We want our own driverless base in the catalogue: a flat self-driving chassis for indoor use, sold bare, which small automation firms and university labs fit out with their own conveyor, shelf, lift or arm. They can bolt on a module and plug it in, but they have nobody to design a vehicle. I expect 300 a year. It should cost us no more than €15,000 to build, with no more than €50,000 in tooling.

It must carry 300 kg, with the load's centre up to 400 mm above the mounts and 75 mm off their middle, at 1.4 m/s, through a 12-hour day in which it moves about half the time. Aisles are tight: 1,100 x 800 mm at most, 300 mm high, and it has to turn round inside a 1.2 m circle. Keep it under 140 kg for the tail lift. Expect 5% ramps and 5 mm sills, and it must grip as well laden as empty. People walk around it, so ISO 3691-4 applies, and driving either way it must notice a person lying down or a 144 mm pallet in its path. IP20 is enough.

It takes the modules we already sell: four M10 screws, 20 mm deep, on 525 x 430 mm, with a flat underside no higher than 250 mm, fed with 48 V at 15 A. It also has to charge itself at our dock, whose 100 x 40 mm head stands 30 mm out and has three sprung contacts 62, 76 and 90 mm above the floor. We cut, fold, weld, machine and paint in house, and have regular suppliers for castings, forgings, extrusions, plastics, rubber, composites, springs, plating and circuit boards.

## Design

### What 440 kg asks of the floor

At the mass limit, the laden base weighs 440 kg.

- 5% ramp: 440 · 9.81 · 0.05 = 216 N, plus about 86 N of rolling drag (2% assumed).
- Stop at 1.2 m/s²: 440 · 1.2 = 528 N.
- Worst mount: 736 N as its quarter of the load, 332 N for a centre 75 mm off diagonally, and 183 N for a 1.6 m/s² stop. That makes 1.25 kN.

X runs toward the tail from the middle of the outline, and y runs sideways.

### Turning in its own length, and keeping its grip

| Choice | Option | Result |
|---|---|---|
| Steering | Fixed axle near one end, steered drive at the other | On a 1 m base with the axle 140 mm from its end, the far end sweeps a radius over 860 mm, a circle over 1.7 m. Out |
| | Two driven wheels near the middle, steering by speed | Circle of 1.05 m. Chosen |
| Ground contact | Six rigid wheels | A sill or ramp foot unloads the drive wheels. Out |
| | Sprung drive wheels | One setting must suit 140 and 440 kg. Out |
| | Rocker joining each drive wheel to the bow caster | Load shares itself. Chosen |

Each rocker's pivot lies 180 mm from the axle and 182 mm from the caster's swivel. The frame rests on the two pivots and two tail casters, so with a centred load each of six wheels carries about a sixth: 440 · 9.81 / 6 = 720 N. The stop then needs friction of 528 / 1,440 = 0.37. Springs giving the same grip would press with 1,440 N, more than the empty base's 1,370 N.

The rocker swings 2.5° each way between buffers. The drive wheel can stand 11.5 mm off the casters' line. The foot of a 5% ramp asks 334 · 0.05 · 390 / 724 = 9.0 mm.

### Fitting two drives across 700 mm

The motors lie in line with the wheels. Each reaches 153 mm inward from its mounting face, which leaves 119 mm between them. A separate inline gearbox of about 80 mm on each side would not fit, so the 15:1 reducer sits inside the wheel.

| Per wheel | Needed | Available |
|---|---|---|
| Ramp, steady | 302 / 2 · 0.075 = 11.3 N·m | 1.27 · 15 · 0.9 = 17 N·m |
| Stop on the flat | 528 / 2 · 0.075 = 19.8 N·m | 51 N·m peak; reducer rated 60 |
| Parking on the ramp | 8.1 N·m | 1.5 · 15 = 22.5 N·m of brake |

The wheel's middle, at y = 280, lies between the reducer's bearings at 263.5 and 285.5. The line from tyre to caster crosses the pivot at y = 247.7, inside the 55 mm hub that holds the two bronze bushes. The 20 mm pin carries 1,440 N some 38.8 mm from its boss, about 71 MPa. With the load 75 mm off centre and in a hard stop it carries an estimated 2,100 N, or 104 MPa; quenched and tempered 42CrMo4 yields at 750.

### A low box with holes where the wheels are

A cast frame would spend much of the tooling money. Laser-cut plates that locate by tabs and are welded need only jigs. Rails, bulkheads, a 5 mm base plate and an 8 mm top frame make a box around the battery and drive electronics.

The mounts stand just outside the rails, so the top frame bends over 16 mm. Taking only 30 mm of its width, 1,250 · 16 / (30 · 8² / 6) = 63 MPa, against S355's yield of 355.

The mounts' tops are at 217 mm. The panel's lid ends at 215, but the stop button rises to 249, so a module needs a window over buttons and port, and repeats the buttons on itself through the port.

### Seeing a pallet as well as a person

Two safety lidars at opposite corners scan above the shell, at about 237 mm, and miss a pallet. Putting them lower would need long slots through skirts, posts and wheel bays. Two compact scanners therefore hang behind slots at bow and tail and scan at 128 mm.

At 1.57 m/s the base needs 0.31 m to react in 0.2 s and 1.57² / 2.4 = 1.03 m to stop, inside a 1.8 m field. Safety edges run all round. They stand 8 mm proud and switch after 3, so 5 mm remain. That suits only creeping at 0.03 m/s, as at the dock.

### Pieces, and what each process asks

| Pieces | Material | Process and its demands |
|---|---|---|
| Frame plates, skirt posts, the rockers' caster pads | S355 | Laser; fits reamed and threads cut after the part is welded where heat would move them |
| Rockers | S355, 25 mm | Plasma-cut, faced and bored |
| Pivot bosses, hubs, deck posts | S355 | Turned, welded in |
| Pivot pins | 42CrMo4 | Turned, hardened, ground |
| Mounting bosses | 11SMnPb30 | Turned, nickel plated |
| Rims, tyres | 6061-T6, TPU | Turned; tread moulded on, parted at its crown |
| Top shell | ABS | Pressure formed in one tool; 1.5° draft |
| Skirts | ABS | Flat sheet, cut, then bent hot over a form; no mould |
| Deck | 6061-T6 | Milled from plate |
| Operator panel | PC-ABS | Injection moulded; all openings along the draw |
| Scanner trays, electronics plate | 5052-H32 | Laser; trays folded |
| Lidar brackets | 6061-T6 | Laser, anodised |
| Seam posts, battery tray and strap, tail panel | S235 | Laser, folded |
| Dock contacts | Acetal, copper, brass | Milled block, plated bars and sleeves |
| I/O board | FR4 | Four layers |
| Battery mat, strap pad | EPDM, foam | Cut from self-adhesive sheet |

One tail corner of the shell has a shallow scoop.

Motors, reducers, casters, scanners, battery, drives, controllers and switchgear are bought.

### Power, signals and loops

The 48 V, 52 Ah pack feeds a 60 A fuse and isolator through 10 mm² cores, then two contactors in series to the drives and module port. Heavy leads follow one rail and most signals the other, through 50 mm grommets in the bulkheads. Motor leads hang in loops that flex with the rockers. The dock's bars stay dead until its own 24 V, on the middle contact, pulls in the charge relay.

### Building it, and getting back in

1. Weld, ream, tap and paint the frame and rockers.
2. Build each rocker with reducer, motor and wheel on the bench, slide it in sideways and fit the circlip.
3. Fit casters, the prewired electronics plate, tail panel and battery.
4. Fit and level the lidars, then fit the low scanners and shim them level.
5. Fit skirts, shell, deck and panel.

Under the deck is a 548 x 370 mm opening for battery and electronics. The posts along the sides unscrew, so with deck, shell and skirts off a rocker comes out sideways once the base is jacked up and the bow caster unscrewed.

### Check against the brief

| Target | Verdict |
|---|---|
| 300 kg, centre 400 up and 75 off | Met for tipping in a straight stop, mounts and pins; rockers, reducer bearings and welds to be load-tested. The tail lifts at (300 · 0.105 + 91 · 0.218) · 9.81 / (300 · 0.542) = 3.1 m/s², with an estimated 91 kg of frame and contents 218 mm behind the pivots; hardest stop 1.6. Sideways the load alone, 162 mm inside the tipping line, tips at 9.81 · 0.162 / 0.617 = 2.6 m/s². A curve of about 0.95 m reaches that at 1.57 m/s, so curves need a speed limit, which isn't in the model yet |
| 1.4 m/s | Met on the flat: 3,000 / 15 / 60 · π · 0.15 = 1.57. Whether 1 m/s will do on ramps must be asked of the buyer |
| 12 hours | To be tested: 2.5 kWh allows 208 W on average. A module at its full 15 A draws 720 W and alone empties the pack in 3.5 h, so its average draw must be asked and dock stops planned to suit |
| 1,100 x 800 x 300 mm | Met: 1,000 x 700 x 272 |
| 1.2 m circle | Met: 1.05 m |
| 140 kg | To be weighed: 120 kg estimated |
| 5% ramp | Met for drive and parking; speed is held to 1 m/s there |
| Grip laden and empty | To be tested: with the load 75 mm aft, the drive wheels carry about 1,240 N and the stop needs friction of 528 / 1,240 = 0.43, against 0.37 with it centred; more when reversing. Down a 5% ramp it is (528 + 216) / 1,240 = 0.60, so a gentler stop there has to be worked out |
| 5 mm sill | To be tested: from rest the 75 mm casters ask friction of √(37.5² − 32.5²) / 32.5 = 0.58. With the load 75 mm aft the tail casters ask 0.58 · 1,850 / 1,240 = 0.87 and the drive wheels would slip, so the controller must take sills with a run-up, or the casters must grow |
| Pallet or person in the path | Missed at ramp tops, where the plane passes over a pallet more than 16 / 0.05 = 320 mm beyond the top and a stop from 1 m/s takes 0.62 m. Elsewhere to be tested, at ramp feet too: 128 mm plane at both ends. It lies 16 mm under the pallet's top, which 0.5° of upward tilt uses up at 1.8 m, so shims on the pillars level the scanners' folded trays: 0.1 mm under one row moves the plane by 0.1 / 36 · 1,800 = 5 mm there. At ramp ends, where 5% is 2.9°, the base must slow to a speed still to be worked out |
| ISO 3691-4, IP20 | ISO 3691-4 missed as long as a turn can crush someone lying alongside; the rest to be tested |
| Module mounts, 250 mm, 48 V 15 A | Met: 217 mm, with M10 threads on 525 x 430 mm, free to 26 mm deep. A fuse carries about 75% of its rating for long, so one of 15 A would hold only 11 A; the port's fuse and sockets are rated 15 / 0.75 = 20 A |
| Present modules, with a flat underside | Missed: the stop button stands 32 mm above the mounts, and over the port's rim only 217 − 213.5 = 3.5 mm is left for the plugs' leads, so they need a window cut over both. To spare them that, buttons and port must move to the shell beyond the modules' edge, out of the lidars' view; the exact place has to be worked out |
| Dock | Met in size: bars at 62, 76 and 90 mm, 18 mm inside the outline, so the head reaches them with 12 mm to spare. Its 100 x 40 mm enter a 112 x 48 mm opening; steering to within 6 mm is to be tested |
| Build cost and tooling | Not costed: suppliers' prices at 300 a year have to be set against €15,000 and €50,000; bent skirts, the welded frame and shared left and right pieces serve them |

Three weak spots remain. Along the sides, anything below the lidars' plane is only felt by the edge, so a turn on the spot could crush someone lying there. The safety controller holds such turns to 0.03 / 0.525 = 0.057 rad/s, 55 s for half a turn, but that alone is no cure: round the corners, which swing out, and along the sides the edges must also stand out further, by an amount to be worked out and at a cost in width, since a round body 200 mm thick meets the skirt first. About 59 kg standing on the bow's rim lifts the tail (91 · 0.218 / 0.335); the buffers then stop it with the skirt still clear of the floor, but the shell must gain a no-step mark. And modules must leave the buttons and the port open and keep clear of the two lidars, which rise 55 mm above the mounts.

### Open points

The model that follows still lacks these changes.

- Holding up its release: the edges at sides and corners, the speed at ramp ends and in curves, the stop on ramps, the run-up at sills or larger casters, the place of buttons and port, the no-step mark.

design.py (build123d, millimetres) builds the pieces and their assembly, and ends with product, the parts list, where each made piece names the folder of its shop programs. Its other words: bodies: what moves as one, the first standing still; joins: how the copies of a body hold; joints: a tree, each at 0 in the pose drawn; loose: taken away before the rest moves; stops: copies that meet at the end of a range; couples: gears, screws, belts and cables; rolls: how it runs on the floor; cables: drawn only; order: each copy with the way it comes from, and how far; show: about six seconds of the product at work; along: threaded on before the wire is fixed; carries: the load of its use; yearly: how many are made in a year; spec: the ratings, loads, sizes and flows of such a product; drives: what moves each axis; tools: tool points with their payload; unit: two parts of one bought reducer or screw. Part 1 of 4:

FILE: design.py
"""Mobile robot chassis for 300 kg: two drive wheels on bogies, four casters, a welded frame under a white shell."""
import math
from functools import cache
from itertools import groupby

from build123d import *


# ---- Outline and top shell. The bow leads, toward -x
LENGTH, WIDTH = 1000, 700
MID = 23  # x of the drive axle, and the middle of deck, frame and side arcs
BOW_R, SIDE_R, BOW_CORNER_R, TAIL_CORNER_R, TAIL_EDGE_R = 530, 3100, 70, 65, 38
CUT_ANGLE, CUT_Y = 31, 210  # the tail's cut corners: the way they face, and where they meet the flat end
TOP, RIM = 200, 140  # heights of the shell's top and lower rim
RIM_INSET = 8  # the bumpers' noses make the outline and the rim lies behind them
WALL, DRAFT = 4, 1.5
BEVEL, BLEND = 4, 6
RECESS_L, RECESS_W, RECESS_R, RECESS_SLOPE, RECESS_DEEP = 599, 519, 23, 9, 11
RECESS_BLEND, RECESS_ROOT = 5, 6
SCOOP_Y, SCOOP_DEEP, SCOOP_W, SCOOP_FLARE, SCOOP_ROOT = 254, 18, 56, 50, 6  # in the left tail corner
SCOOP_LEAN, SCOOP_WIDEN = 11, 13
SHELL_SCREW_X, SHELL_SCREW_Y = (-170, -45, 45, 170), 232  # under the deck
DRAIN_X, DRAIN_D = 72, 12  # the gutter round the deck drains through the wheel bays
HATCH_SEAL_LAND, HATCH_SEAL_W, HATCH_SEAL_H = 1, 8, 7  # foam round the service opening, squeezed to 5 by the deck

# ---- Deck and module mounts
DECK_L, DECK_W, DECK_R, DECK_T, DECK_EDGE = 577, 498, 12, 6, 5
DECK_SCREW_X, DECK_SCREW_Y = 437, 417
BOSS_X, BOSS_Y, BOSS_D, BOSS_HOLE, BOSS_THREAD, BOSS_SINK = 525, 430, 30, 33, 10, 12
BOSS_RISE, BOSS_SPIGOT, BOSS_SPIGOT_L = 17, 14, 7  # a module's plate clears panel and lid, and has a window over the four buttons
DECK_WINDOW_L, DECK_WINDOW_W, DECK_WINDOW_X, DECK_WINDOW_R = 140, 160, -6, 6  # under the panel

# ---- Operator panel; places on it are from its middle
PANEL_X, PANEL_L, PANEL_W, PANEL_R, PANEL_SCREW_Y = -173.5, 175, 205, 16, 190
FIELD_L, FIELD_W, FIELD_R, FIELD_EDGE, FIELD_ROOT = 163, 176, 10, 4, 1
PANEL_FLANGE, PANEL_H, PANEL_WALL, PANEL_DRAFT = 4, 10, 3, 5
FLANGE_DRAFT = 3  # the gate is trimmed flush with this rim
BUTTON_X, BUTTON_PITCH, STOP_HOLE, BUTTON_HOLE = -59, 37.5, 22.3, 19.2
BROW_X, BROW_L, BROW_W, BROW_H, BROW_BOW = 72, 146, 9, 2, 7
LID_X, LID_L, LID_W = 17, 72, 96
LID_H, LID_T, LID_LIFT = 5, 1.5, 20
PORT_CUT, PORT_DEEP, PORT_SCREWS = (50, 74), 20, (62, 86)  # the module's sockets under the lid
PORT_PLUGS = {"power": (-12, -22), "buttons": (12, -22), "signals": (12, 0), "network": (-12, 22), "stop": (12, 22)}
STOP_D, STOP_COLLAR, STOP_COLLAR_H, STOP_HEAD, STOP_HEAD_H, STOP_RISE = 22, 29.5, 11, 40, 19, 39  # 22 mm operator to IEC 60947-5-1
STOP_TRAVEL, STOP_THREAD_L, STOP_DEEP = 5, 13, 47
BUTTON_D, BUTTON_HEAD, BUTTON_HEAD_H, BUTTON_CAP = 19, 22, 2, 14.5
BUTTON_TRAVEL, BUTTON_THREAD_L, BUTTON_DEEP, BUTTON_TAB = 2.5, 16, 30, 7
STOP_NUT, STOP_NUT_H, BUTTON_NUT, BUTTON_NUT_H, NUT_SEAT = 29, 6, 22, 3, 2

# ---- Lidars, at two opposite corners
CORNER_X, LIDAR_Y, LIDAR_D, LIDAR_HOLE = 362, 240.5, 112, 115  # CORNER_X: from the axle, for lidars and casters
HOOD_W, HOOD_SIDE_R, HOOD_CORNER_R, HOOD_DOME_R, HOOD_EDGE = 97, 150, 25, 400, 2
HOOD_RIM, HOOD_RIM_DROP, HOOD_RIM_EDGE = 3, 6, 1.5  # a narrow ledge runs round the dome
LIDAR_Z, LIDAR_BASE_H, LIDAR_WINDOW_H, HOOD_H = 176, 46, 30, 20
LIDAR_SCREW_R, LIDAR_PLUG_Z, LIDAR_PLUG_X, LIDAR_PLUG_OUT = 40, 9, 10, 66
BRACKET_T, BRACKET_R, BRACKET_LOBE_R, BRACKET_BLEND, BRACKET_HOLE = 8, 54, 10, 8, 40
LEVEL_R, LEVEL_ANGLES, LEVEL_L = 67, (125, 245, 345), 40  # three levelling studs

# ---- Low scanners. One hangs head down at each end, in a tray that shuts the slot behind the skirt
LOW_X, LOW_PLANE = 442, 128  # LOW_X: from the origin. The plane meets a pallet's deck (144) and a lying person (200)
LOW_W, LOW_R, LOW_CASE_H, LOW_WINDOW_H, LOW_CAP_H, LOW_NECK_D, LOW_CAP_D = 80, 12, 50, 26, 6, 56, 70
LOW_SCREWS, LOW_THREAD_L, LOW_PLUG_Y, LOW_PLUG_L, LOW_PLUG_WINDOW = (44, 30), 11, 9, 12, (36, 18)
LOW_CASE_Z = LOW_PLANE + (LOW_WINDOW_H + LOW_CASE_H) / 2  # its middle
SLOT_L, SLOT_Z, SLOT_R = 270, 116, 6  # a notch in the skirt, up to the shell's rim: 140 degrees of view
NICHE_W, NICHE_H, NICHE_NOSE, NICHE_WALL_END = 280, 87, 38, {"bow": 18, "tail": 38}  # the last two: ahead of the scanner's axis
PILLAR_H, PILLAR_X, PILLAR_Y = 75, (-28, 8), 126
PILLAR_SHIM = (6, 12, 0.5)  # thicker or thinner ones under one row level the scan plane

# ---- Welded frame
CLEARANCE, PLATE, THICK = 25, 5, 8
FLOOR = CLEARANCE + PLATE
LOW_TRAY_Z = FLOOR + PILLAR_H + PILLAR_SHIM[2]  # underside of the low scanners' trays
FRAME_TOP = TOP - RECESS_DEEP - WALL
FRAME_UNDER = FRAME_TOP - THICK
BASE_INSET = 18.5
RAIL_Y, RAIL_T, FRAME_END, RAIL_TIP, SHELF_Z = 195, 8, 282, 430, 146
BOW_ARM_Z = (118, 131)  # underside at root and tip: a bogie pad clears it until 2 degrees past the buffer
MOTOR_NOTCH_W, MOTOR_NOTCH_Z = 90, 135
HORN_X, HORN_W, REST_T, REST_H, REST_SQUEEZE = 414, 16, 2, 10, 0.4  # four horns on the rails carry the shell's ends on rubber
HORN_TOP = TOP - WALL - REST_T + REST_SQUEEZE
TAB_L, TAB_H, TAB_PLAY, RAIL_TAB_X, BULKHEAD_TAB_Y = 30, 4, 0.2, 200, 60
BULKHEAD_X = FRAME_END - PLATE / 2
WAY_Y, WAY_Z, WAY_D = (-160, -50, 50, 160), 140, 50  # cable holes in the bulkheads
SIDE_WAY_X, SIDE_WAY_Z, SIDE_WAY_D = -70, 158, 22  # cable hole in each rail
TOP_FRAME_L, TOP_FRAME_W, TOP_FRAME_R = 570, 488, 14
HATCH_L, HATCH_W, HATCH_CORNER, HATCH_R = 548, 370, 35, 12  # service opening in top frame and shell
ACCESS_D = 24
PAD_OUTLINE = [(FRAME_END, 140), (410, 160), (410, 270), (320, 270), (FRAME_END, 240)]
SHELF_OUTLINE = [(320, 168), (432, 168), (440, 232), (333, 307), (310, 307)]
WHEEL_BAY_L, WHEEL_BAY_Y = 164, 204
DECK_POST_D, DECK_POST_SPIGOT, DECK_POST_HOLE = 14, 10, 26  # the shell clears each post and its weld
POST_W, SEAM_POST_W, POST_H, SKIRT_POST_H, POST_HOLE_Z = 24, 44, 100, 72, (62, 90)
FOOT_L, FOOT_SCREWS = 35, (24, 26)  # the posts along the sides come off, to let a bogie out

# ---- Skirts and the strips on them
SKIRT_T, SKIRT_INSET, SKIRT_TOP, SKIRT_FLAT = 4, 14, 146, 5
SEAM, SEAM_GAP, SKIRT_END_HOLE = 4.5, 1, 11  # SEAM: degrees along the side arc, each way from the axle
BOW_POST_Y, TAIL_POST_Y, BAY_POST = 90, 144, 113  # along each skirt, from its middle
LIGHT_L, LIGHT_Z, LIGHT_H, LIGHT_T, LIGHT_LEAD_X = 360, 127, 12, 4, 170
BUMPER_Z, BUMPER_H, BUMPER_T, BUMPER_NOSE = 38, 24, SKIRT_INSET, 10  # one row all round, which the base plate's rim backs
BUMPER_MIN_R, BUMPER_PLUG_D, BUMPER_PLUG_L = 300, 5, 8  # no length is bent tighter: moulded corners plug in between the lengths
BUMPER_LEAD, LEAD_HOLE = 40, 6  # from each end

# ---- Wheel unit. Its z runs outward from the rocker's outer face
TRACK, WHEEL_D, WHEEL_W, TREAD_T, TREAD_CROWN, TREAD_EDGE = 560, 150, 45, 10, 0.5, 2
AXLE_Z = WHEEL_D / 2
RATIO, MOTOR_NM, MOTOR_PEAK_NM, MOTOR_RPM, EFFICIENCY = 15, 1.27, 3.8, 3000, 0.9
FIT = 0.04  # play of a spigot in its H7 bore
SPIGOT_D, CARRIER_FLANGE_D, CARRIER_FLANGE_T, CARRIER_PCD, CARRIER_SCREWS = 80, 106, 11, 94, 6
HUB_D, HUB_FLANGE_D, HUB_FLANGE_T, HUB_COVER_T, WHEEL_PCD, WHEEL_SCREWS = 100, 126, 8, 6, 115, 8
WHEEL_CBORE_D, WHEEL_CBORE_DEEP, RIM_CHAMFER = 9.5, 6.5, 0.8
TREAD_KEY_W, TREAD_KEY_DEEP, TREAD_KEY_Z = 5, 2, 10  # two grooves hold the tread sideways, and a knurl takes the torque
HUB_BEARING, HUB_BEARING_Z, SEAL_T, SEAL_SQUEEZE = (70, 90, 10), (21, 43), 7, 0.5  # 6814
SUN_HUB_D, SUN_D, KEY_W = 30, 12, 5
MOTOR_W, MOTOR_FLANGE_T, MOTOR_PCD, MOTOR_PILOT_D, MOTOR_PILOT_H, SHAFT_D, SHAFT_L = 60, 7, 70, 50, 3, 14, 30  # 60 mm servo flange
CASE_L, BRAKE_L, ENCODER_L, STATOR_D, STATOR_Z, MAGNET_D = 90, 37, 26, 54, (-74, -16), 30
MOTOR_BEARING, MOTOR_BEARING_Z = (15, 35, 11), (-13, -88)  # 6202
MOTOR_PLUG_Z, MOTOR_PLUG_OUT = {"power": -74, "brake": -108, "encoder": -140}, 46

# ---- Bogies. Places on the rocker are from the axle
# A rocker joins a drive wheel to the bow caster of its side, and the frame rests on the two pivots and the two tail casters.
# The pivot lies halfway, so each of the six wheels carries a sixth of the weight, empty or laden: about 690 N with 300 kg.
# The load's centre belongs within 100 of the axle and 500 of the bosses' tops; there the tail stays down up to 2.2 m/s2, and the hardest stop is 1.6.
ROCKER_Y, ROCKER_T, ARM, SWING = 225, 25, 180, 2.5
BUFFER_D, BUFFER_H, NOSE_BUFFER_H, BUFFER_GAP, BUFFER_LAND = 25, 30, 15, 8, 20  # one over the axle, and a hard one under the shelf over the caster
ROCKER_BELLY, ROCKER_HUB_X, ROCKER_FLAT_X, ROCKER_SHOULDER, ROCKER_R = 50, 62, 32, 32, 8
ROCKER_BACK, NOSE_TOP = FRAME_UNDER - BUFFER_H - BUFFER_GAP - AXLE_Z, SHELF_Z - NOSE_BUFFER_H - BUFFER_GAP - AXLE_Z
WAIST_X, WAIST_H, CREST_X, NECK_X, NOSE_X = (-70, -200), 36, -270, -300, -400
ROCKER_HUB_D, ROCKER_COLLAR_D, ROCKER_HUB_L = 38, 44, 55
BOGIE_PAD = (90, 104, 10)
PIVOT_X, ROCKER_OUT, ROCKER_IN = MID - ARM, ROCKER_Y + ROCKER_T / 2, ROCKER_Y - ROCKER_T / 2
WHEEL_Z = (TRACK - WHEEL_W) / 2 - ROCKER_OUT
BUSH_BORE, BUSH_D, BUSH_L, BUSH_FLANGE_D, BUSH_FLANGE_T, BUSH_PRESS = 20, 26, 15, 32, 3, 0.045  # ISO 2795, r7 in H7
PIN_D, PIN_L, PIN_HEAD_D, PIN_HEAD_T, PIN_CHAMFER, END_FLOAT = BUSH_BORE - 0.03, 120, 26, 3, 1, 0.1
PIN_FLAT, PIN_FLAT_L = 9, 10  # from the axis, for the set screw
SHIM_D, SHIM_T, CLIP_T, GROOVE_D, GROOVE_W = 28, 1, 1.2, 19, 1.3  # circlip DIN 471; the shim's thickness sets the end float
PIVOT_BOSS_Y, PIVOT_BOSS_D, PIVOT_COLLAR_D, SET_SCREW_Y = 156, 36, 40, 178
PIVOT_BOSS_L = ROCKER_IN - BUSH_FLANGE_T - END_FLOAT - PIVOT_BOSS_Y
PIVOT_COLLAR_Z = RAIL_Y + RAIL_T / 2 - PIVOT_BOSS_Y
GROOVE_Z = ROCKER_IN + ROCKER_HUB_L + BUSH_FLANGE_T + END_FLOAT + SHIM_T - PIVOT_BOSS_Y
WEB_Y, WEB_FOOT, WEB_R, WELD_PLAY = 160, 100, 30, 0.2

# ---- Casters
CASTER_Y, CASTER_H, CASTER_D, CASTER_TRAIL, CASTER_OPENING_R = 215, 100, 75, 28, 75
CASTER_NOTCH_W = 70  # the tail openings run out at the cut corners
CASTER_PLATE, CASTER_HOLES, CASTER_RACE_D, CASTER_WHEEL_W, CASTER_WEB_T, CASTER_AXLE_D = (85, 100, 6), (60, 80), 64, 22, 13, 12

# ---- Battery
BATTERY_X, BATTERY = 166, (210, 310, 134)
BATTERY_WELL, BATTERY_PLUG_Y, BATTERY_PLUG = (75, 70, 55), -57, (40, 30, 20)  # one keyed plug, in a well that is open to the top
BATTERY_LEADS = {"plus": -9, "minus": 0, "data": 9}
SHEET, TRAY_PLAY, TRAY_H, TRAY_SCREWS, MAT_T, MAT_HOLE = 3, 1, 25, (150, 250), 4, 14
BATTERY_Z = FLOOR + SHEET + MAT_T
STRAP_W, STRAP_FOOT, STRAP_HOLE, STRAP_PAD_L, STRAP_PAD_T, STRAP_SQUEEZE = 40, 22, 15, 180, 6, 2
STRAP_INSIDE = BATTERY[0] + 2 * (TRAY_PLAY + SHEET) + 2
STRAP_H = BATTERY_Z + BATTERY[2] + STRAP_PAD_T - STRAP_SQUEEZE - FLOOR

# ---- Electrics. A unit is (length, width, height); its plugs stand on its top
EAR_T, EAR_L, PLUG_H = 3, 13, 8
BAY_X, BAY_L, BAY_W, BAY_T, BAY_STAND, BAY_SCREWS = -134.5, 225, 300, 3, 10, (207, 284)
BAY_TOP = FLOOR + BAY_STAND + BAY_T
DIN_X, DIN_L, DIN_SCREW_Y, DIN_W, DIN_H = -202, 270, 127, 35, 7.5  # top-hat rail EN 60715
DIN_LATCH_L, DIN_BARB = 12, 0.7
FUSE_BLOCK_Y, FUSE_BLOCK = -80, (80, 76, 45)
FUSE_BLOCK_PLUGS = {"bus": (26, -28), "minus": (0, -28), "aux": (-26, -28), "left": (26, 0), "right": (0, 0), "converter": (-26, 8), "module": (26, 26), "bond": (0, 26)}
CONVERTER_Y, CONVERTER, CONVERTER_PLUGS = -2, (88, 72, 60), {"in": (-26, -22), "out": (20, -10), "bond": (0, -22)}
SAFETY_Y, SAFETY = 78, (88, 80, 55)
SAFETY_PLUGS = {"tail edges": (-33, -30), "reset": (-11, -30), "left drive": (33, -30), "bow lidar": (-33, -10), "module": (11, -10), "right drive": (33, -10), "stop": (-33, 10), "board": (33, 10),
                "bow edges": (11, 10), "tail lidar": (-33, 30), "socket": (-11, 30), "first": (11, 30), "second": (33, 30), "module buttons": (11, -30), "bow low": (-11, -10), "tail low": (-11, 10)}
DRIVE_X, DRIVE_Y, DRIVE = -46, 70, (36, 110, 72)
DRIVE_PLUGS = {"motor": (0, 45), "resistor": (0, 30), "encoder": (0, 15), "safety": (0, 0), "supply": (0, -15), "bus": (0, -30), "link": (0, -45)}
CONTROLLER_X, CONTROLLER, CONTROLLER_EARS = -362, (136, 196, 52), 100
CONTROLLER_PLUGS = {"board": (32, -42), "bow lidar": (13, -80), "tail lidar": (32, 80), "right aerial": (-22, 80), "left aerial": (42, -80), "speaker": (-5, 80), "module": (-20, 36),
                    "bow low": (2, -LOW_PLUG_Y), "tail low": (52, 62)}
CONTACTOR_X, CONTACTOR_Y, CONTACTOR, CONTACTOR_PLUGS = 347, (78, 8, -85), (40, 44, 54), {"in": (0, 13), "out": (0, -13), "coil": (-13, 0), "in tap": (13, 15), "out tap": (13, -15)}
PRECHARGE_Y, DIODE_Y, SMALL_UNIT, SMALL_PLUGS = -32, -124, (40, 26, 22), {"in": (12, 0), "out": (-12, 0)}
MAIN_FUSE_X, MAIN_FUSE = 398, (32, 120, 26)
MAIN_FUSE_PLUGS = {name: (-8, 16 * (k - 3)) for k, name in enumerate(("socket", "plus", "minus", "dock", "charge", "return", "out"))}
SIDE_BAY_X, SIDE_BAY_Y, RESISTOR, SPEAKER_W, SPEAKER_H, SPEAKER_SCREWS = 201, 278, (47, 66, 26), 56, 26, 44
GRILLE_D, GRILLE_R = 8, 14
AERIAL_D, AERIAL_H, AERIAL_LEAD_Z = 14, 36, 10
DUCT_X, DUCT_L, DUCT_W, DUCT_H, DUCT_Z, DUCT_T = 140, 290, 30, 28, 126, 1.2
TAIL_PANEL_X, TAIL_PANEL_W, TAIL_PANEL_H, TAIL_PANEL_T, TAIL_PANEL_FOOT, TAIL_PANEL_SCREWS = 453, 230, 74, 3, 30, (21, 100)
DOCK_Z, SERVICE_Y, ISOLATOR_HOLE, SOCKET_D, SERVICE_WINDOW_D = 76, 88, 33, 24, 46
ISOLATOR, ISOLATOR_SCREW_Z, ISOLATOR_STUD_Y, ISOLATOR_STUD_L = (50, 54, 32), 21.5, 12, 6
BLOCK, BLOCK_CORNER_R, BLOCK_SCREW_Y, BLOCK_WINDOW, BLOCK_THREAD_L, BAR_PLAY = (112, 48, 28), 6, 44, (70, 44), 11, 0.2
POCKET, POCKET_R = (54, 10.4, 5), 4  # the lugs lie sunk in the block and cannot turn
BAR_L, BAR_W, BAR_PITCH, BAR_PROUD, BAR_SCREW_Y, BAR_THREAD_L, LUG_T, LUG_OFFSET, LUG_L = 90, 10, 14, 1, 20, 6.5, 1, 9, 14
LUG_D, PILOT_LUG_D = 8, 4  # the crimp barrels of the outer bars' lugs and of the middle one's
BAR_Z = BLOCK[2] + BAR_PROUD - BAR_W
SLEEVE_D, SLEEVE_HOLE, SLEEVE_L = 8, 8.1, BAR_Z - POCKET[2]
BOARD_X, BOARD_L, BOARD_W, BOARD_R, BOARD_T, BOARD_STAND, BOARD_HOLES = -111, 78, 190, 3, 1.6, 12, (68, 90)
BOARD_Z = BAY_TOP - BAY_T + BOARD_STAND
BOARD_PLUGS = {  # coded sockets: x, y from the board's middle
    "controller": (-30, -46), "supply": (-30, -19), "power button": (-30, 14), "release button": (-30, 32), "safety": (-30, 70),
    "left light": (-12, -86), "module": (12, -86), "left brake": (30, -70), "drives": (30, -40),
    "right brake": (30, 70), "right light": (30, 52), "battery": (-16, 86), "pilot": (0, 86), "charge relay": (15, 86)}

# ---- Standard fasteners, by thread diameter
PITCH = {3: 0.5, 4: 0.7, 5: 0.8, 6: 1, 8: 1.25, 10: 1.5}
CLEAR = {3: 3.4, 4: 4.5, 5: 5.5, 6: 6.6, 8: 9, 10: 11}
CAP_HEAD = {3: 5.5, 4: 7, 5: 8.5, 6: 10, 8: 13, 10: 16}
NUT = {6: (10, 5.2)}
WASHER = {5: (5.3, 10, 1), 8: (8.4, 16, 1.6), 10: (10.5, 20, 2)}
SINK_D = 11.2  # head of ISO 10642 M5
CLINCH_HOLE, STANDOFF_HOLE = 5.4, 4.2
BREAK = 0.5  # lead-in chamfers
EDGE_BREAK = 0.4  # on the cut edges of base plate and rockers, which a hand meets from below

UP, DOWN = (Align.CENTER, Align.CENTER, Align.MIN), (Align.CENTER, Align.CENTER, Align.MAX)
SIDES, HANDS = (1, -1), ("right", "left")  # facing the bow, +y is to the right


# ================================================================ Shared geometry
def polar(r, degrees):
    return Vector(r * math.cos(math.radians(degrees)), r * math.sin(math.radians(degrees)))


def tan(degrees):
    return math.tan(math.radians(degrees))


def grid(dx, dy, x=0, y=0):
    return [(x + i * dx / 2, y + j * dy / 2) for i in SIDES for j in SIDES]


def ring(d, count, start=0):
    return [tuple(polar(d / 2, start + 360 * k / count))[:2] for k in range(count)]


def outline_arcs():
    """The arcs of the outline, anticlockwise from the left side: centre, radius, and the ways that their two ends face."""
    side, bow, facing = Vector(MID, WIDTH / 2 - SIDE_R), Vector(BOW_R - LENGTH / 2, 0), polar(1, CUT_ANGLE)
    a, b, apart = SIDE_R - BOW_CORNER_R, BOW_R - BOW_CORNER_R, bow - side
    side_end = math.degrees(math.atan2(apart.Y, apart.X) + math.acos((a * a + apart.length**2 - b * b) / (2 * a * apart.length)))
    bow_corner = side + polar(a, side_end)
    bow_start = math.degrees(math.atan2(bow_corner.Y, bow_corner.X - bow.X))
    reach = facing.dot(Vector(LENGTH / 2, CUT_Y) - side) - TAIL_CORNER_R
    side_start = CUT_ANGLE + math.degrees(math.acos(reach / (SIDE_R - TAIL_CORNER_R)))
    half = [(Vector(LENGTH / 2 - TAIL_EDGE_R, CUT_Y - TAIL_EDGE_R * tan(CUT_ANGLE / 2)), TAIL_EDGE_R, 0, CUT_ANGLE),
            (side + polar(SIDE_R - TAIL_CORNER_R, side_start), TAIL_CORNER_R, CUT_ANGLE, side_start),
            (side, SIDE_R, side_start, side_end), (bow_corner, BOW_CORNER_R, side_end, bow_start)]
    return [(Vector(c.X, -c.Y), r, -end, -start) for c, r, start, end in half[::-1]] + half + [(bow, BOW_R, bow_start, 360 - bow_start)]


def chain(arcs, inset):
    """Those arcs moved inward, and the straights between them."""
    edges = []
    for centre, r, start, end in arcs:
        arc = Edge.make_three_point_arc(*(centre + polar(r - inset, a) for a in (start, (start + end) / 2, end)))
        if edges and (edges[-1] @ 1 - arc @ 0).length > 1e-3:
            edges.append(Edge.make_line(edges[-1] @ 1, arc @ 0))
        edges.append(arc)
    return edges


def outline(inset):
    return Face(Wire(chain(outline_arcs(), inset)))


def skirt_arcs(which):
    """The bends of a skirt's outer face, each a little tighter than the outline, so that a short flat lies between two."""
    first, last = {"bow": (90 + SEAM, 270 - SEAM), "side": (90 - SEAM, 90 + SEAM), "tail": (SEAM - 90, 90 - SEAM)}[which]
    gap, bends = math.degrees(SEAM_GAP / 2 / SIDE_R), []
    for centre, r, start, end in [(c, r, a + turn, b + turn) for turn in (0, 360) for c, r, a, b in outline_arcs()]:
        start, end = max(start, first + gap), min(end, last - gap)
        if start < end:
            half, less = (end - start) / 2, SKIRT_FLAT / 2 / tan((end - start) / 2)
            bends.append((centre + polar(less / math.cos(math.radians(half)), start + half), r - SKIRT_INSET - less, start, end))
    return bends


def skirt_line(which, inset):
    """A line along a skirt, so far inside its outer face."""
    edges = chain(skirt_arcs(which), inset)
    lead, tail = edges[0] @ 0 - (edges[0] % 0) * SKIRT_FLAT / 2, edges[-1] @ 1 + (edges[-1] % 1) * SKIRT_FLAT / 2
    return Wire([Edge.make_line(lead, edges[0] @ 0), *edges, Edge.make_line(edges[-1] @ 1, tail)])


def band(which, outer, inner):
    a, b = skirt_line(which, outer), skirt_line(which, inner)
    return Face(Wire([*a.edges(), *b.edges(), Edge.make_line(a @ 0, b @ 0), Edge.make_line(a @ 1, b @ 1)]))


def on_skirt(which, run, z):
    """A plane on a skirt's outer face, so far along from its middle, with y up and z outward."""
    line = skirt_line(which, SKIRT_T / 2)
    along = line % (0.5 + run / line.length)
    out = along.cross(Vector(0, 0, 1))
    return Plane(line @ (0.5 + run / line.length) + out * SKIRT_T / 2 + Vector(0, 0, z), x_dir=along, z_dir=out)


@cache
def bumper_runs(which):
    """The lines of a skirt's safety edge from its start to its middle: lengths and corners in turn."""
    runs = [Wire(list(edges)) for _, edges in groupby(skirt_line(which, 0).edges(), lambda e: e.geom_type == GeomType.CIRCLE and e.radius < BUMPER_MIN_R)]
    return runs[:len(runs) // 2 + 1]


def bumper_lead(which):
    """Run from the middle of a skirt to the leads at the ends of its bumpers."""
    return skirt_line(which, SKIRT_T / 2).length / 2 - BUMPER_LEAD


def skirt_holes(which):
    """Run from the middle, height and diameter of each round hole."""
    end = skirt_line(which, SKIRT_T / 2).length / 2 - SKIRT_END_HOLE
    posts = {"bow": (BOW_POST_Y, end), "side": (*(BAY_POST + s * (SKIRT_END_HOLE + SEAM_GAP / 2) for s in SIDES), end), "tail": (TAIL_POST_Y, end)}[which]
    others = {"bow": [], "side": [(LIGHT_LEAD_X, LIGHT_Z + LIGHT_H / 2, LEAD_HOLE)], "tail": [(SERVICE_Y, DOCK_Z, SERVICE_WINDOW_D)]}[which]
    half = [(run, z, CLEAR[4]) for run in posts for z in POST_HOLE_Z] + [(bumper_lead(which), BUMPER_Z, LEAD_HOLE)] + others
    return [(s * run, z, d) for run, z, d in half for s in SIDES]


def post_place(plane, width, radius):
    """A post's edges touch the skirt's hollow face."""
    return plane.location * Pos(0, 0, -SKIRT_T - width**2 / 8 / radius)


def side_plane(angle, side):
    """A plane on the side skirt's outer face, so many degrees aft of the axle."""
    facing = polar(1, side * (90 - angle))
    return Plane(Vector(MID, side * (WIDTH / 2 - SIDE_R), FLOOR) + facing * (SIDE_R - SKIRT_INSET), x_dir=(-facing.Y, facing.X, 0), z_dir=facing)


def hatch(grown=0):
    with BuildSketch() as opening:
        Rectangle(HATCH_L + 2 * grown, HATCH_W + 2 * grown)
        chamfer(opening.vertices(), HATCH_CORNER + grown * (2 - math.sqrt(2)))
        fillet(opening.vertices(), HATCH_R + grown)
    return opening.sketch


def bent(points, t):
    """The section of a sheet bent along the points of its middle plane, with an inner radius of one thickness."""
    with BuildSketch() as section:
        with BuildLine():
            FilletPolyline(*points, radius=1.5 * t)
        trace(line_width=t)
    return section.sketch


# Patterns that two pieces share. Those of the frame and the deck are from the middle of the axle
BOSSES, DECK_SCREWS, PANEL_SCREWS = grid(BOSS_X, BOSS_Y), grid(DECK_SCREW_X, DECK_SCREW_Y), [(0, s * PANEL_SCREW_Y / 2) for s in SIDES]
SHELL_SCREWS = [(x, s * SHELL_SCREW_Y) for s in SIDES for x in SHELL_SCREW_X]
BUFFERS, NOSE_BUFFERS, DRAINS = [[(x, s * ROCKER_Y) for s in SIDES] for x in (0, -2 * ARM, DRAIN_X)]
LIDARS, CASTERS = [(s * CORNER_X, s * LIDAR_Y) for s in SIDES], grid(2 * CORNER_X, 2 * CASTER_Y)  # the tail casters first
LEVELS, LIDAR_SCREWS = [tuple(polar(LEVEL_R, a))[:2] for a in LEVEL_ANGLES], ring(2 * LIDAR_SCREW_R, 3, 80)
SHELF_THREADS = [(CORNER_X + x, LIDAR_Y + y) for x, y in LEVELS] + [(2 * ARM, ROCKER_Y)]
PILLARS = [(x, s * PILLAR_Y) for x in PILLAR_X for s in SIDES]  # from a low scanner's axis
BUTTONS = [(BUTTON_X, BUTTON_PITCH * k) for k in (1.5, 0.5, -0.5, -1.5)]  # the stop button first
BAR_SCREWS = [(s * BAR_SCREW_Y, k * BAR_PITCH) for k in (1, 0, -1) for s in SIDES]
LUGS = [BAR_SCREWS[k] for k in (1, 2, 4)]
BOARD_SCREWS = [(s * BOARD_HOLES[0] / 2, k * BOARD_HOLES[1]) for s in SIDES for k in (1, 0, -1)]


def ears(size, x=0, y=0, apart=0):
    """Screw holes in the ears at both ends of a unit's width."""
    return [(x + dx, y + s * (size[1] + EAR_L) / 2) for s in SIDES for dx in ((apart / 2, -apart / 2) if apart else (0,))]


# From the origin
UNIT_SCREWS = [*ears(CONTROLLER, CONTROLLER_X, 0, CONTROLLER_EARS), *ears(MAIN_FUSE, MAIN_FUSE_X), *ears(RESISTOR, SIDE_BAY_X, -SIDE_BAY_Y),
               *grid(SPEAKER_SCREWS, SPEAKER_SCREWS, SIDE_BAY_X, SIDE_BAY_Y),
               *((CONTACTOR_X + s * (CONTACTOR[0] + EAR_L) / 2, y) for y in (*CONTACTOR_Y, PRECHARGE_Y, DIODE_Y) for s in SIDES)]
BAY_POSTS, TRAY_HOLES = grid(*BAY_SCREWS, BAY_X), grid(*TRAY_SCREWS, BATTERY_X)
STRAP_HOLES = [(BATTERY_X + s * (STRAP_INSIDE / 2 + STRAP_HOLE), 0) for s in SIDES]
TAIL_PANEL_HOLES = [(TAIL_PANEL_X - TAIL_PANEL_SCREWS[0], s * TAIL_PANEL_SCREWS[1] / 2) for s in SIDES]
PILLAR_HOLES = [(end * (LOW_X + x), end * y) for end in SIDES[::-1] for x, y in PILLARS]  # the bow's first
DRIVE_SCREWS, DIN_SCREWS = [p for s in SIDES for p in ears(DRIVE, DRIVE_X, s * DRIVE_Y)], [(DIN_X, s * DIN_SCREW_Y) for s in SIDES]
HALF_TURN = [Location(), Pos(2 * MID, 0) * Rot(0, 0, 180)]  # about the middle of the axle
SEAM_PLANES = [side_plane(end * SEAM, side) for end in SIDES for side in SIDES] + [Plane(turn * on_skirt("side", end * BAY_POST, FLOOR).location) for end in SIDES for turn in HALF_TURN]
SEAM_PLACES = [post_place(plane, SEAM_POST_W, SIDE_R) for plane in SEAM_PLANES]
FOOT_HOLES = [tuple((place * Pos(s * FOOT_SCREWS[0] / 2, 0, -FOOT_SCREWS[1])).position)[:2] for place in SEAM_PLACES for s in SIDES]


# ================================================================ Covers
@cache
def shell_body(wall, below=0):
    """The shell's outside, or with wall the room in it, run on below the rim."""
    top, slope = TOP - wall, math.degrees(math.atan2(RECESS_DEEP, RECESS_SLOPE))
    grown = 2 * wall * tan(slope / 2)
    corner = Vector(LENGTH / 2 - (SCOOP_Y - CUT_Y) * tan(CUT_ANGLE), -SCOOP_Y)
    with BuildPart() as body:
        with BuildSketch(Plane.XY.offset(RIM - below)):
            add(outline(RIM_INSET + wall - below * tan(DRAFT)))
        extrude(amount=top - RIM + below, taper=DRAFT)
        chamfer(body.edges().group_by(Axis.Z)[-1], BEVEL - wall * (2 - math.sqrt(2)))
        fillet(body.edges().filter_by_position(Axis.Z, top - BEVEL - 1, top), BLEND - wall)
        with BuildSketch(Plane.XY.offset(top)):
            with Locations((MID, 0)):
                RectangleRounded(RECESS_L + grown, RECESS_W + grown, RECESS_R + grown / 2)
        extrude(amount=-RECESS_DEEP, taper=90 - slope, mode=Mode.SUBTRACT)
        recess = body.edges().filter_by(lambda e: abs(e.center().X - MID) < RECESS_L / 2 + BLEND and abs(e.center().Y) < RECESS_W / 2 + BLEND).group_by(Axis.Z)
        fillet(recess[-1], RECESS_BLEND - wall)
        fillet(body.edges().filter_by_position(Axis.Z, top - RECESS_DEEP - 0.01, top - RECESS_DEEP + 0.01).filter_by(lambda e: abs(e.center().X - MID) < RECESS_L / 2 and abs(e.center().Y) < RECESS_W / 2), RECESS_ROOT + wall / 2)
        for z in (TOP + 1, RIM + 1):
            deep = SCOOP_DEEP + wall / math.cos(math.radians(SCOOP_LEAN)) - (TOP - z) * tan(SCOOP_LEAN)
            half = SCOOP_W / 2 + wall * tan(45 - SCOOP_FLARE / 2) + (TOP - z) * tan(SCOOP_WIDEN)
            flared = half + 2 * SCOOP_DEEP * tan(SCOOP_FLARE)
            with BuildSketch(Plane(corner + Vector(0, 0, z), x_dir=polar(1, -CUT_ANGLE), z_dir=(0, 0, 1))) as scoop:
                Polygon((-deep, half), (-deep, -half), (2 * SCOOP_DEEP - deep, -flared), (2 * SCOOP_DEEP - deep, flared), align=None)
                fillet(scoop.vertices().group_by(Axis.X)[0], SCOOP_ROOT + wall / 2)
        loft(ruled=True, mode=Mode.SUBTRACT)
    return body.part


def make_top_shell():
    with BuildPart() as shell:
        add(shell_body(0))
        add(shell_body(WALL, 10), mode=Mode.SUBTRACT)
        with BuildSketch(Plane((MID, 0, RIM))):
            add(hatch())
            for d, spots in ((LIDAR_HOLE, LIDARS), (BOSS_HOLE, BOSSES), (DECK_POST_HOLE, DECK_SCREWS), (DRAIN_D, DRAINS), (CLEAR[6], SHELL_SCREWS)):
                with Locations(spots):
                    Circle(d / 2)
        extrude(amount=TOP, mode=Mode.SUBTRACT)
    return shell.part


def skirt(which):
    with BuildPart() as cover:
        with BuildSketch(Plane.XY.offset(CLEARANCE)):
            add(band(which, 0, SKIRT_T))
        extrude(amount=SKIRT_TOP - CLEARANCE, dir=(0, 0, 1))
        for run, z, d in skirt_holes(which):
            with Locations(on_skirt(which, run, z)):
                Cylinder(d / 2, 4 * SKIRT_T, mode=Mode.SUBTRACT)
        if which == "tail":
            with BuildSketch(on_skirt(which, 0, DOCK_Z)):  # the dock's head reaches the bars through this
                RectangleRounded(*BLOCK[:2], BLOCK_CORNER_R)
            extrude(amount=-SKIRT_T, mode=Mode.SUBTRACT)
        if which != "side":  # the low scanner's slot: its middle, and its two ends square to the skirt
            end = SLOT_L / 2 - 2 * SLOT_R
            with BuildSketch(on_skirt(which, 0, SKIRT_TOP)):
                Rectangle(2 * end, 2 * (SKIRT_TOP - SLOT_Z))
            extrude(amount=LOW_W / 2, both=True, mode=Mode.SUBTRACT)
            for s in SIDES:
                with BuildSketch(on_skirt(which, s * end, SKIRT_TOP)):
                    RectangleRounded(4 * SLOT_R, 2 * (SKIRT_TOP - SLOT_Z), SLOT_R)
                extrude(amount=2 * SKIRT_T, both=True, mode=Mode.SUBTRACT)
    return cover.part


def make_bow_skirt():
    return skirt("bow")


def make_side_skirt():
    return skirt("side")


def make_tail_skirt():
    return skirt("tail")


def make_deck():
    with BuildPart() as deck:
        with BuildSketch():
            RectangleRounded(DECK_L, DECK_W, DECK_R)
        extrude(amount=-DECK_T)
        fillet(deck.edges().group_by(Axis.Z)[-1], DECK_EDGE)
        with Locations(BOSSES):
            Hole(BOSS_HOLE / 2)
        with Locations(DECK_SCREWS):
            CounterSinkHole(CLEAR[5] / 2, SINK_D / 2, counter_sink_angle=90)
        with Locations((PANEL_X - MID, 0)):
            with Locations(PANEL_SCREWS):
                Hole(5 / 2)
        with BuildSketch():
            with Locations((PANEL_X - MID + DECK_WINDOW_X, 0)):
                RectangleRounded(DECK_WINDOW_L, DECK_WINDOW_W, DECK_WINDOW_R)
        extrude(amount=-DECK_T, mode=Mode.SUBTRACT)
    return deck.part


def make_mounting_boss():
    high = TOP + BOSS_RISE - FRAME_TOP
    with BuildPart() as boss:
        Cylinder(BOSS_D / 2, high, align=UP)
        Cylinder((BOSS_SPIGOT - FIT) / 2, BOSS_SPIGOT_L, align=DOWN)
        rims = boss.edges().filter_by(GeomType.CIRCLE).group_by(Axis.Z)
        chamfer(rims[0] + rims[-1], BREAK)
        with Locations((0, 0, high)):
            CounterSinkHole(BOSS_THREAD / 2, BOSS_SINK / 2, counter_sink_angle=90)
    return boss.part


@cache
def panel_room():
    """The hollow under the panel's raised field."""
    with BuildPart() as room:
        with BuildSketch():
            grown = PANEL_FLANGE * tan(PANEL_DRAFT) - PANEL_WALL
            RectangleRounded(FIELD_L + 2 * grown, FIELD_W + 2 * grown, FIELD_R + grown)
        extrude(amount=PANEL_H - PANEL_WALL, taper=PANEL_DRAFT)
        fillet(room.edges().group_by(Axis.Z)[-1], FIELD_EDGE - PANEL_WALL + 0.5)
    return room.part


def make_operator_panel():
    crest = Vector(BROW_BOW, 0, BROW_H)
    brow_r = BROW_L**2 / (8 * crest.length)
    with BuildPart() as panel:
        with BuildSketch():
            RectangleRounded(PANEL_L, PANEL_W, PANEL_R)
        extrude(amount=PANEL_FLANGE, taper=FLANGE_DRAFT)
        with BuildSketch(Plane.XY.offset(PANEL_FLANGE)):
            RectangleRounded(FIELD_L, FIELD_W, FIELD_R)
        extrude(amount=PANEL_H - PANEL_FLANGE, taper=PANEL_DRAFT)
        fillet(panel.edges().group_by(Axis.Z)[-1], FIELD_EDGE)
        fillet(panel.faces().filter_by(Plane.XY).sort_by(Axis.Z)[1].inner_wires().edges(), FIELD_ROOT)
        swing = math.degrees(BROW_L / 2 / brow_r) + 0.1
        axis = Axis(Vector(BROW_X, 0, PANEL_H + BROW_H) - crest.normalized() * brow_r, (BROW_H, 0, -BROW_BOW))
        with BuildSketch(Plane.XZ, mode=Mode.PRIVATE) as brow:  # a crescent ridge that fades out at both ends
            Polygon((BROW_X - BROW_W / 2, PANEL_H - 0.1), (BROW_X + BROW_W / 2, PANEL_H - 0.1), (BROW_X, PANEL_H + BROW_H), align=None)
            fillet(brow.vertices().sort_by(Axis.Y)[-1], 2)
        revolve(brow.sketch.rotate(axis, -swing), axis, 2 * swing)
        add(panel_room(), mode=Mode.SUBTRACT)
        with BuildSketch():
            for spot, d in zip(BUTTONS, (STOP_HOLE, *[BUTTON_HOLE] * 3)):
                with Locations(spot):
                    Circle(d / 2)
            with Locations((LID_X, 0)):
                RectangleRounded(*PORT_CUT, 2)
                with GridLocations(*PORT_SCREWS, 2, 2):
                    Circle(CLEAR[3] / 2)
        extrude(amount=PANEL_H, mode=Mode.SUBTRACT)
        with Locations([(x, y, PANEL_FLANGE) for x, y in PANEL_SCREWS]):
            CounterSinkHole(CLEAR[5] / 2, SINK_D / 2, counter_sink_angle=90)
    return panel.part


# ================================================================ Frame
def make_base_plate():
    with BuildPart() as plate:
        with BuildSketch():
            add(outline(BASE_INSET))
            with Locations((MID, 0)):
                with Locations([(0, s * (WHEEL_BAY_Y + WIDTH / 4)) for s in SIDES]):
                    RectangleRounded(WHEEL_BAY_L, WIDTH / 2, PLATE, mode=Mode.SUBTRACT)
                for d, spots in ((2 * CASTER_OPENING_R, CASTERS), (ACCESS_D, BOSSES)):
                    with Locations(spots):
                        Circle(d / 2, mode=Mode.SUBTRACT)
                with Locations([Location(spot, s * CUT_ANGLE) for spot, s in zip(CASTERS, SIDES)]):
                    Rectangle(2 * CASTER_OPENING_R, CASTER_NOTCH_W, align=(Align.MIN, Align.CENTER), mode=Mode.SUBTRACT)
                with Locations(grid(2 * RAIL_TAB_X, 2 * RAIL_Y)):  # slots that locate rails and bulkheads
                    Rectangle(TAB_L + TAB_PLAY, RAIL_T + TAB_PLAY, mode=Mode.SUBTRACT)
                with Locations(grid(2 * BULKHEAD_X, 2 * BULKHEAD_TAB_Y)):
                    Rectangle(PLATE + TAB_PLAY, TAB_L + TAB_PLAY, mode=Mode.SUBTRACT)
            with Locations((SIDE_BAY_X, SIDE_BAY_Y)):  # the speaker sounds through these
                with Locations((0, 0), *ring(2 * GRILLE_R, 6)):
                    Circle(GRILLE_D / 2, mode=Mode.SUBTRACT)
        extrude(amount=PLATE)
        with Locations(UNIT_SCREWS):
            Hole(4 / 2)
        with Locations(BAY_POSTS + TRAY_HOLES + STRAP_HOLES + TAIL_PANEL_HOLES + FOOT_HOLES + PILLAR_HOLES):
            Hole(5 / 2)
    return plate.part


def make_side_rail():
    """Flat, with y for height. Its arms carry the shelves, and the one at the tail stands on the caster pad."""
    end = TOP_FRAME_L / 2
    tail, bow = [[(FRAME_END, FLOOR), (FRAME_END, root), (RAIL_TIP, tip), (RAIL_TIP, SHELF_Z), (end + THICK, SHELF_Z), (end, SHELF_Z + THICK), (end, FRAME_UNDER)]
                 for root, tip in ([CASTER_H + THICK] * 2, BOW_ARM_Z)]
    with BuildPart() as rail:
        with BuildSketch():
            Polygon(*tail, *[(-x, y) for x, y in bow[::-1]], align=None)
            with Locations([(s * RAIL_TAB_X, FLOOR) for s in SIDES]):
                Rectangle(TAB_L, 2 * TAB_H)
            with Locations([(s * HORN_X, SHELF_Z) for s in SIDES]):
                Rectangle(HORN_W, HORN_TOP - SHELF_Z, align=(Align.CENTER, Align.MIN))
            RectangleRounded(MOTOR_NOTCH_W, 2 * MOTOR_NOTCH_Z, 15, mode=Mode.SUBTRACT)
            with Locations((-ARM, AXLE_Z)):
                Circle((PIVOT_BOSS_D + WELD_PLAY) / 2, mode=Mode.SUBTRACT)
            with Locations((SIDE_WAY_X - MID, SIDE_WAY_Z)):
                Circle(SIDE_WAY_D / 2, mode=Mode.SUBTRACT)
        extrude(amount=RAIL_T / 2, both=True)
    return rail.part


def make_bulkhead():
    with BuildPart() as wall:
        with BuildSketch():
            with Locations((0, FLOOR)):
                Rectangle(2 * RAIL_Y - RAIL_T, FRAME_UNDER - FLOOR, align=(Align.CENTER, Align.MIN))
            with Locations([(s * BULKHEAD_TAB_Y, FLOOR) for s in SIDES]):
                Rectangle(TAB_L, 2 * TAB_H)
            with Locations([(y, WAY_Z) for y in WAY_Y]):
                Circle(WAY_D / 2, mode=Mode.SUBTRACT)
        extrude(amount=PLATE / 2, both=True)
    return wall.part


def make_top_frame():
    with BuildPart() as frame:
        with BuildSketch():
            RectangleRounded(TOP_FRAME_L, TOP_FRAME_W, TOP_FRAME_R)
            add(hatch(), mode=Mode.SUBTRACT)
            with Locations(DRAINS):
                Circle(DRAIN_D / 2, mode=Mode.SUBTRACT)
        extrude(amount=THICK)
        for d, spots in ((BOSS_SPIGOT, BOSSES), (DECK_POST_SPIGOT + WELD_PLAY, DECK_SCREWS), (5, SHELL_SCREWS), (6, BUFFERS)):
            with Locations(spots):
                Hole(d / 2)
    return frame.part


def make_caster_pad():
    """One shape for both tail corners, turned over for one of them."""
    with BuildPart() as pad:
        with BuildSketch() as shape:
            Polygon(*PAD_OUTLINE, align=None)
            fillet(shape.vertices().filter_by(lambda v: v.X > FRAME_END), THICK)
        extrude(amount=THICK / 2, both=True)
        with Locations(grid(*CASTER_HOLES, CORNER_X, CASTER_Y)):
            Hole(8 / 2)
    return pad.part


def make_sensor_shelf():
    """Carries a lidar or an aerial, and at the bow a buffer. One shape for all four corners, located by the rail's horn."""
    with BuildPart() as shelf:
        with BuildSketch() as shape:
            Polygon(*SHELF_OUTLINE, align=None)
            fillet(shape.vertices(), THICK)
            with Locations((HORN_X, RAIL_Y)):
                Rectangle(HORN_W + TAB_PLAY, RAIL_T + TAB_PLAY, mode=Mode.SUBTRACT)
        extrude(amount=THICK / 2, both=True)
        with Locations(SHELF_THREADS):
            Hole(6 / 2)
    return shelf.part


def make_pivot_web():
    foot = FLOOR - AXLE_Z
    with BuildPart() as web:
        with BuildSketch():
            Polygon((-WEB_FOOT / 2, foot), (WEB_FOOT / 2, foot), (WEB_FOOT / 2, foot + THICK), (WEB_R, 0), (-WEB_R, 0), (-WEB_FOOT / 2, foot + THICK), align=None)
            Circle(WEB_R)
            Circle((PIVOT_BOSS_D + WELD_PLAY) / 2, mode=Mode.SUBTRACT)
        extrude(amount=PLATE)
    return web.part


def make_pivot_boss():
    with BuildPart() as boss:
        Cylinder(PIVOT_BOSS_D / 2, PIVOT_COLLAR_Z, align=UP)
        with Locations((0, 0, PIVOT_COLLAR_Z)):
            Cylinder(PIVOT_COLLAR_D / 2, PIVOT_BOSS_L - PIVOT_COLLAR_Z, align=UP)
        Hole(BUSH_BORE / 2)
        ends = boss.edges().filter_by(GeomType.CIRCLE).group_by(Axis.Z)
        chamfer(ends[0] + ends[-1], BREAK)
        with Locations(Plane((0, 0, SET_SCREW_Y - PIVOT_BOSS_Y), z_dir=(0, 1, 0))):
            Cylinder(6 / 2, PIVOT_BOSS_D, align=UP, mode=Mode.SUBTRACT)
    return boss.part


def make_deck_post():
    with BuildPart() as boss:
        Cylinder(DECK_POST_D / 2, TOP - DECK_T - FRAME_TOP, align=UP)
        Cylinder(DECK_POST_SPIGOT / 2, PLATE, align=DOWN)
        ends = boss.edges().filter_by(GeomType.CIRCLE).group_by(Axis.Z)
        chamfer(ends[0] + ends[-1], BREAK)
        Hole(5 / 2)
    return boss.part


def post_holes(seam):
    return [(x, z - FLOOR) for x in ([s * (SKIRT_END_HOLE + SEAM_GAP / 2) for s in SIDES] if seam else [0]) for z in POST_HOLE_Z]


def make_skirt_post():
    with BuildPart() as upright:
        with BuildSketch() as shape:
            Rectangle(POST_W, SKIRT_POST_H, align=(Align.CENTER, Align.MIN))
            fillet(shape.vertices().group_by(Axis.Y)[-1], PLATE)
        extrude(amount=-PLATE)
        with Locations(post_holes(False)):
            Hole(4 / 2)
    return upright.part


def make_seam_post():
    """With y for height. Its foot is folded inward and screwed to the base plate."""
    with BuildPart() as upright:
        with BuildSketch(Plane.ZY):
            add(bent([(-FOOT_L, PLATE / 2), (-PLATE / 2, PLATE / 2), (-PLATE / 2, POST_H)], PLATE))
        extrude(amount=SEAM_POST_W / 2, both=True)
        fillet(upright.edges().filter_by(Axis.Z).group_by(Axis.Y)[-1], PLATE)
        with Locations(post_holes(True)):
            Hole(4 / 2)
        with Locations([Plane((s * FOOT_SCREWS[0] / 2, PLATE, -FOOT_SCREWS[1]), z_dir=(0, 1, 0)) for s in SIDES]):
            Hole(CLEAR[5] / 2, PLATE)
    return upright.part

# ================================================================ Bogie and wheel
def make_rocker():
    """Flat, with y for height. Its neck reaches over the caster, and the same piece serves both sides."""
    seat = CASTER_H + BOGIE_PAD[2] - AXLE_Z
    under = [(NOSE_X, seat), (NECK_X, seat), (WAIST_X[1], -WAIST_H), (-ROCKER_HUB_X, -WAIST_H), (-ROCKER_FLAT_X, -ROCKER_BELLY), (ROCKER_FLAT_X, -ROCKER_BELLY), (ROCKER_HUB_X, ROCKER_HUB_X - ROCKER_FLAT_X - ROCKER_BELLY)]
    upper = [(ROCKER_HUB_X, ROCKER_SHOULDER), (ROCKER_FLAT_X, ROCKER_BACK), (-ROCKER_FLAT_X, ROCKER_BACK), *((x, WAIST_H) for x in WAIST_X),
             (CREST_X, ROCKER_BACK), (NECK_X, ROCKER_BACK), (BUFFER_LAND - 2 * ARM, NOSE_TOP), (NOSE_X, NOSE_TOP)]
    with BuildPart() as rocker:
        with BuildSketch() as shape:
            Polygon(*under, *upper, align=None)
            fillet(shape.vertices().filter_by(lambda v: v.X > NOSE_X), ROCKER_R)
            fillet(shape.vertices().group_by(Axis.X)[0], ROCKER_R / 2)
        extrude(amount=ROCKER_T / 2, both=True)
        Hole(SPIGOT_D / 2)
        with Locations((-ARM, 0)):
            Hole((ROCKER_HUB_D + WELD_PLAY) / 2)
        chamfer(rocker.edges().filter_by(GeomType.CIRCLE).filter_by(lambda e: e.is_closed), BREAK)
        with Locations(ring(CARRIER_PCD, CARRIER_SCREWS)):
            Hole(CLEAR[6] / 2)
    return rocker.part


def make_rocker_hub():
    """Sets the bushes apart, so that the line from tyre to caster passes between them."""
    with BuildPart() as hub:
        Cylinder(ROCKER_HUB_D / 2, ROCKER_T, align=UP)
        with Locations((0, 0, ROCKER_T)):
            Cylinder(ROCKER_COLLAR_D / 2, ROCKER_HUB_L - ROCKER_T, align=UP)
        Hole(BUSH_D / 2)
        ends = hub.edges().filter_by(GeomType.CIRCLE).group_by(Axis.Z)
        chamfer(ends[0] + ends[-1], BREAK)
    return hub.part


def make_bogie_pad():
    with BuildPart() as pad:
        with BuildSketch():
            RectangleRounded(*BOGIE_PAD[:2], THICK)
        extrude(amount=BOGIE_PAD[2])
        with Locations(grid(*CASTER_HOLES)):
            Hole(8 / 2)
    return pad.part


def make_pivot_pin():
    with BuildPart() as pin:
        Cylinder(PIN_D / 2, PIN_L, align=UP)
        Cylinder(PIN_HEAD_D / 2, PIN_HEAD_T, align=DOWN)
        chamfer(pin.edges().sort_by(Axis.Z)[-1], PIN_CHAMFER)
        with BuildSketch(Plane.XY.offset(GROOVE_Z)):
            Circle(PIN_HEAD_D / 2)
            Circle(GROOVE_D / 2, mode=Mode.SUBTRACT)
        extrude(amount=GROOVE_W, mode=Mode.SUBTRACT)
        with Locations((0, PIN_FLAT + PIN_D / 2, SET_SCREW_Y - PIVOT_BOSS_Y)):
            Box(PIN_D, PIN_D, PIN_FLAT_L, mode=Mode.SUBTRACT)
    return pin.part


def washer(bore, d, t):
    with BuildPart() as disc:
        Cylinder(d / 2, t, align=UP)
        Hole(bore / 2)
    return disc.part


def tread_keys():
    with BuildSketch() as keys:
        with Locations([(WHEEL_D / 2 - TREAD_T, s * TREAD_KEY_Z) for s in SIDES]):
            Rectangle(2 * TREAD_KEY_DEEP, TREAD_KEY_W)
    return keys.sketch


def make_wheel_rim():
    with BuildPart() as rim:
        Cylinder(WHEEL_D / 2 - TREAD_T, WHEEL_W)
        Hole(HUB_D / 2)
        chamfer(rim.edges().filter_by(GeomType.CIRCLE).sort_by(SortBy.RADIUS)[:2], RIM_CHAMFER)
        with BuildSketch(Plane.XZ):
            add(tread_keys())
        revolve(mode=Mode.SUBTRACT)
        with Locations([(x, y, WHEEL_W / 2) for x, y in ring(WHEEL_PCD, WHEEL_SCREWS)]):
            CounterBoreHole(CLEAR[5] / 2, WHEEL_CBORE_D / 2, WHEEL_CBORE_DEEP)
    return rim.part


def make_tyre():
    r, half = WHEEL_D / 2, WHEEL_W / 2
    with BuildPart() as tyre:
        with BuildSketch(Plane.XZ) as section:
            with BuildLine():
                Polyline((r - TREAD_CROWN, half), (r - TREAD_T, half), (r - TREAD_T, -half), (r - TREAD_CROWN, -half))
                ThreePointArc((r - TREAD_CROWN, -half), (r, 0), (r - TREAD_CROWN, half))
            make_face()
            fillet(section.vertices().group_by(Axis.X)[-1], TREAD_EDGE)
            add(tread_keys())
        revolve()
    return tyre.part


# ================================================================ Brackets, trays and contacts
def make_lidar_bracket():
    with BuildPart() as bracket:
        with BuildSketch() as shape:
            Circle(BRACKET_R)
            for a in LEVEL_ANGLES:
                with Locations(polar(LEVEL_R / 2, a)):
                    SlotCenterToCenter(LEVEL_R, 2 * BRACKET_LOBE_R, rotation=a)
            fillet(shape.vertices().filter_by(lambda v: abs(math.hypot(v.X, v.Y) - BRACKET_R) < 0.01 and abs(v.Y) > 0.01), BRACKET_BLEND)
        extrude(amount=-BRACKET_T)
        Hole(BRACKET_HOLE / 2)
        with Locations(LEVELS):
            Hole(CLEAR[6] / 2)
        with Locations(LIDAR_SCREWS):
            Hole(CLEAR[5] / 2)
    return bracket.part


def niche_lip(which):
    """The front of the bow tray's floor follows the skirt."""
    end, half = NICHE_WALL_END[which], NICHE_W / 2 - 2 * SHEET
    with BuildSketch() as lip:
        with BuildLine():
            ThreePointArc((end, -half), (NICHE_NOSE, 0), (end, half))
            Line((end, half), (end, -half))
        make_face()
    return lip.sketch


def niche_cutouts():
    """In the tray's back wall, about the middle of the scanner's case."""
    with BuildSketch() as cutouts:
        RectangleRounded(*LOW_PLUG_WINDOW, 4)
        with Locations(grid(*LOW_SCREWS)):
            Circle(CLEAR[5] / 2)
    return cutouts.sketch


def scanner_tray(which):
    """About the scanner's axis, looking along +x. Its three walls reach up to the shell."""
    back, side, start = (LOW_W + SHEET) / 2, (NICHE_W + SHEET) / 2, 2 * SHEET - LOW_W / 2
    with BuildPart() as tray:
        with BuildSketch(Plane.YZ.offset(start)):
            add(bent([(-side, NICHE_H), (-side, SHEET / 2), (side, SHEET / 2), (side, NICHE_H)], SHEET))
        extrude(amount=NICHE_WALL_END[which] - start, dir=(1, 0, 0))
        with BuildSketch(Plane.XZ):
            add(bent([(-back, NICHE_H), (-back, SHEET / 2), (0, SHEET / 2)], SHEET))
        extrude(amount=NICHE_W / 2 - 2 * SHEET, both=True)
        if which == "bow":
            with BuildSketch():
                add(niche_lip(which))
            extrude(amount=SHEET)
        with BuildSketch(Plane((-LOW_W / 2, 0, LOW_CASE_Z - LOW_TRAY_Z), x_dir=(0, 1, 0), z_dir=(1, 0, 0))):
            add(niche_cutouts())
        extrude(amount=-SHEET, mode=Mode.SUBTRACT)
        with Locations(PILLARS):
            Hole(CLEAR[5] / 2)
    return tray.part


def make_bow_scanner_tray():
    return scanner_tray("bow")


def make_tail_scanner_tray():
    return scanner_tray("tail")


def make_battery_tray():
    inside = [size + 2 * TRAY_PLAY for size in BATTERY[:2]]
    with BuildPart() as tray:
        for plane, across, along in ((Plane.XZ, *inside), (Plane.YZ, *inside[::-1])):
            wall = (across + SHEET) / 2
            with BuildSketch(plane):
                add(bent([(-wall, TRAY_H), (-wall, SHEET / 2), (wall, SHEET / 2), (wall, TRAY_H)], SHEET))
            extrude(amount=along / 2 - 2 * SHEET, both=True)
        with Locations(grid(*TRAY_SCREWS)):
            Hole(CLEAR[5] / 2)
    return tray.part


def make_battery_mat():
    with BuildPart() as mat:
        with BuildSketch():
            RectangleRounded(BATTERY[0] - 2 * SHEET, BATTERY[1] - 2 * SHEET, 8)
            with Locations(grid(*TRAY_SCREWS)):
                Circle(MAT_HOLE / 2, mode=Mode.SUBTRACT)
        extrude(amount=MAT_T)
    return mat.part
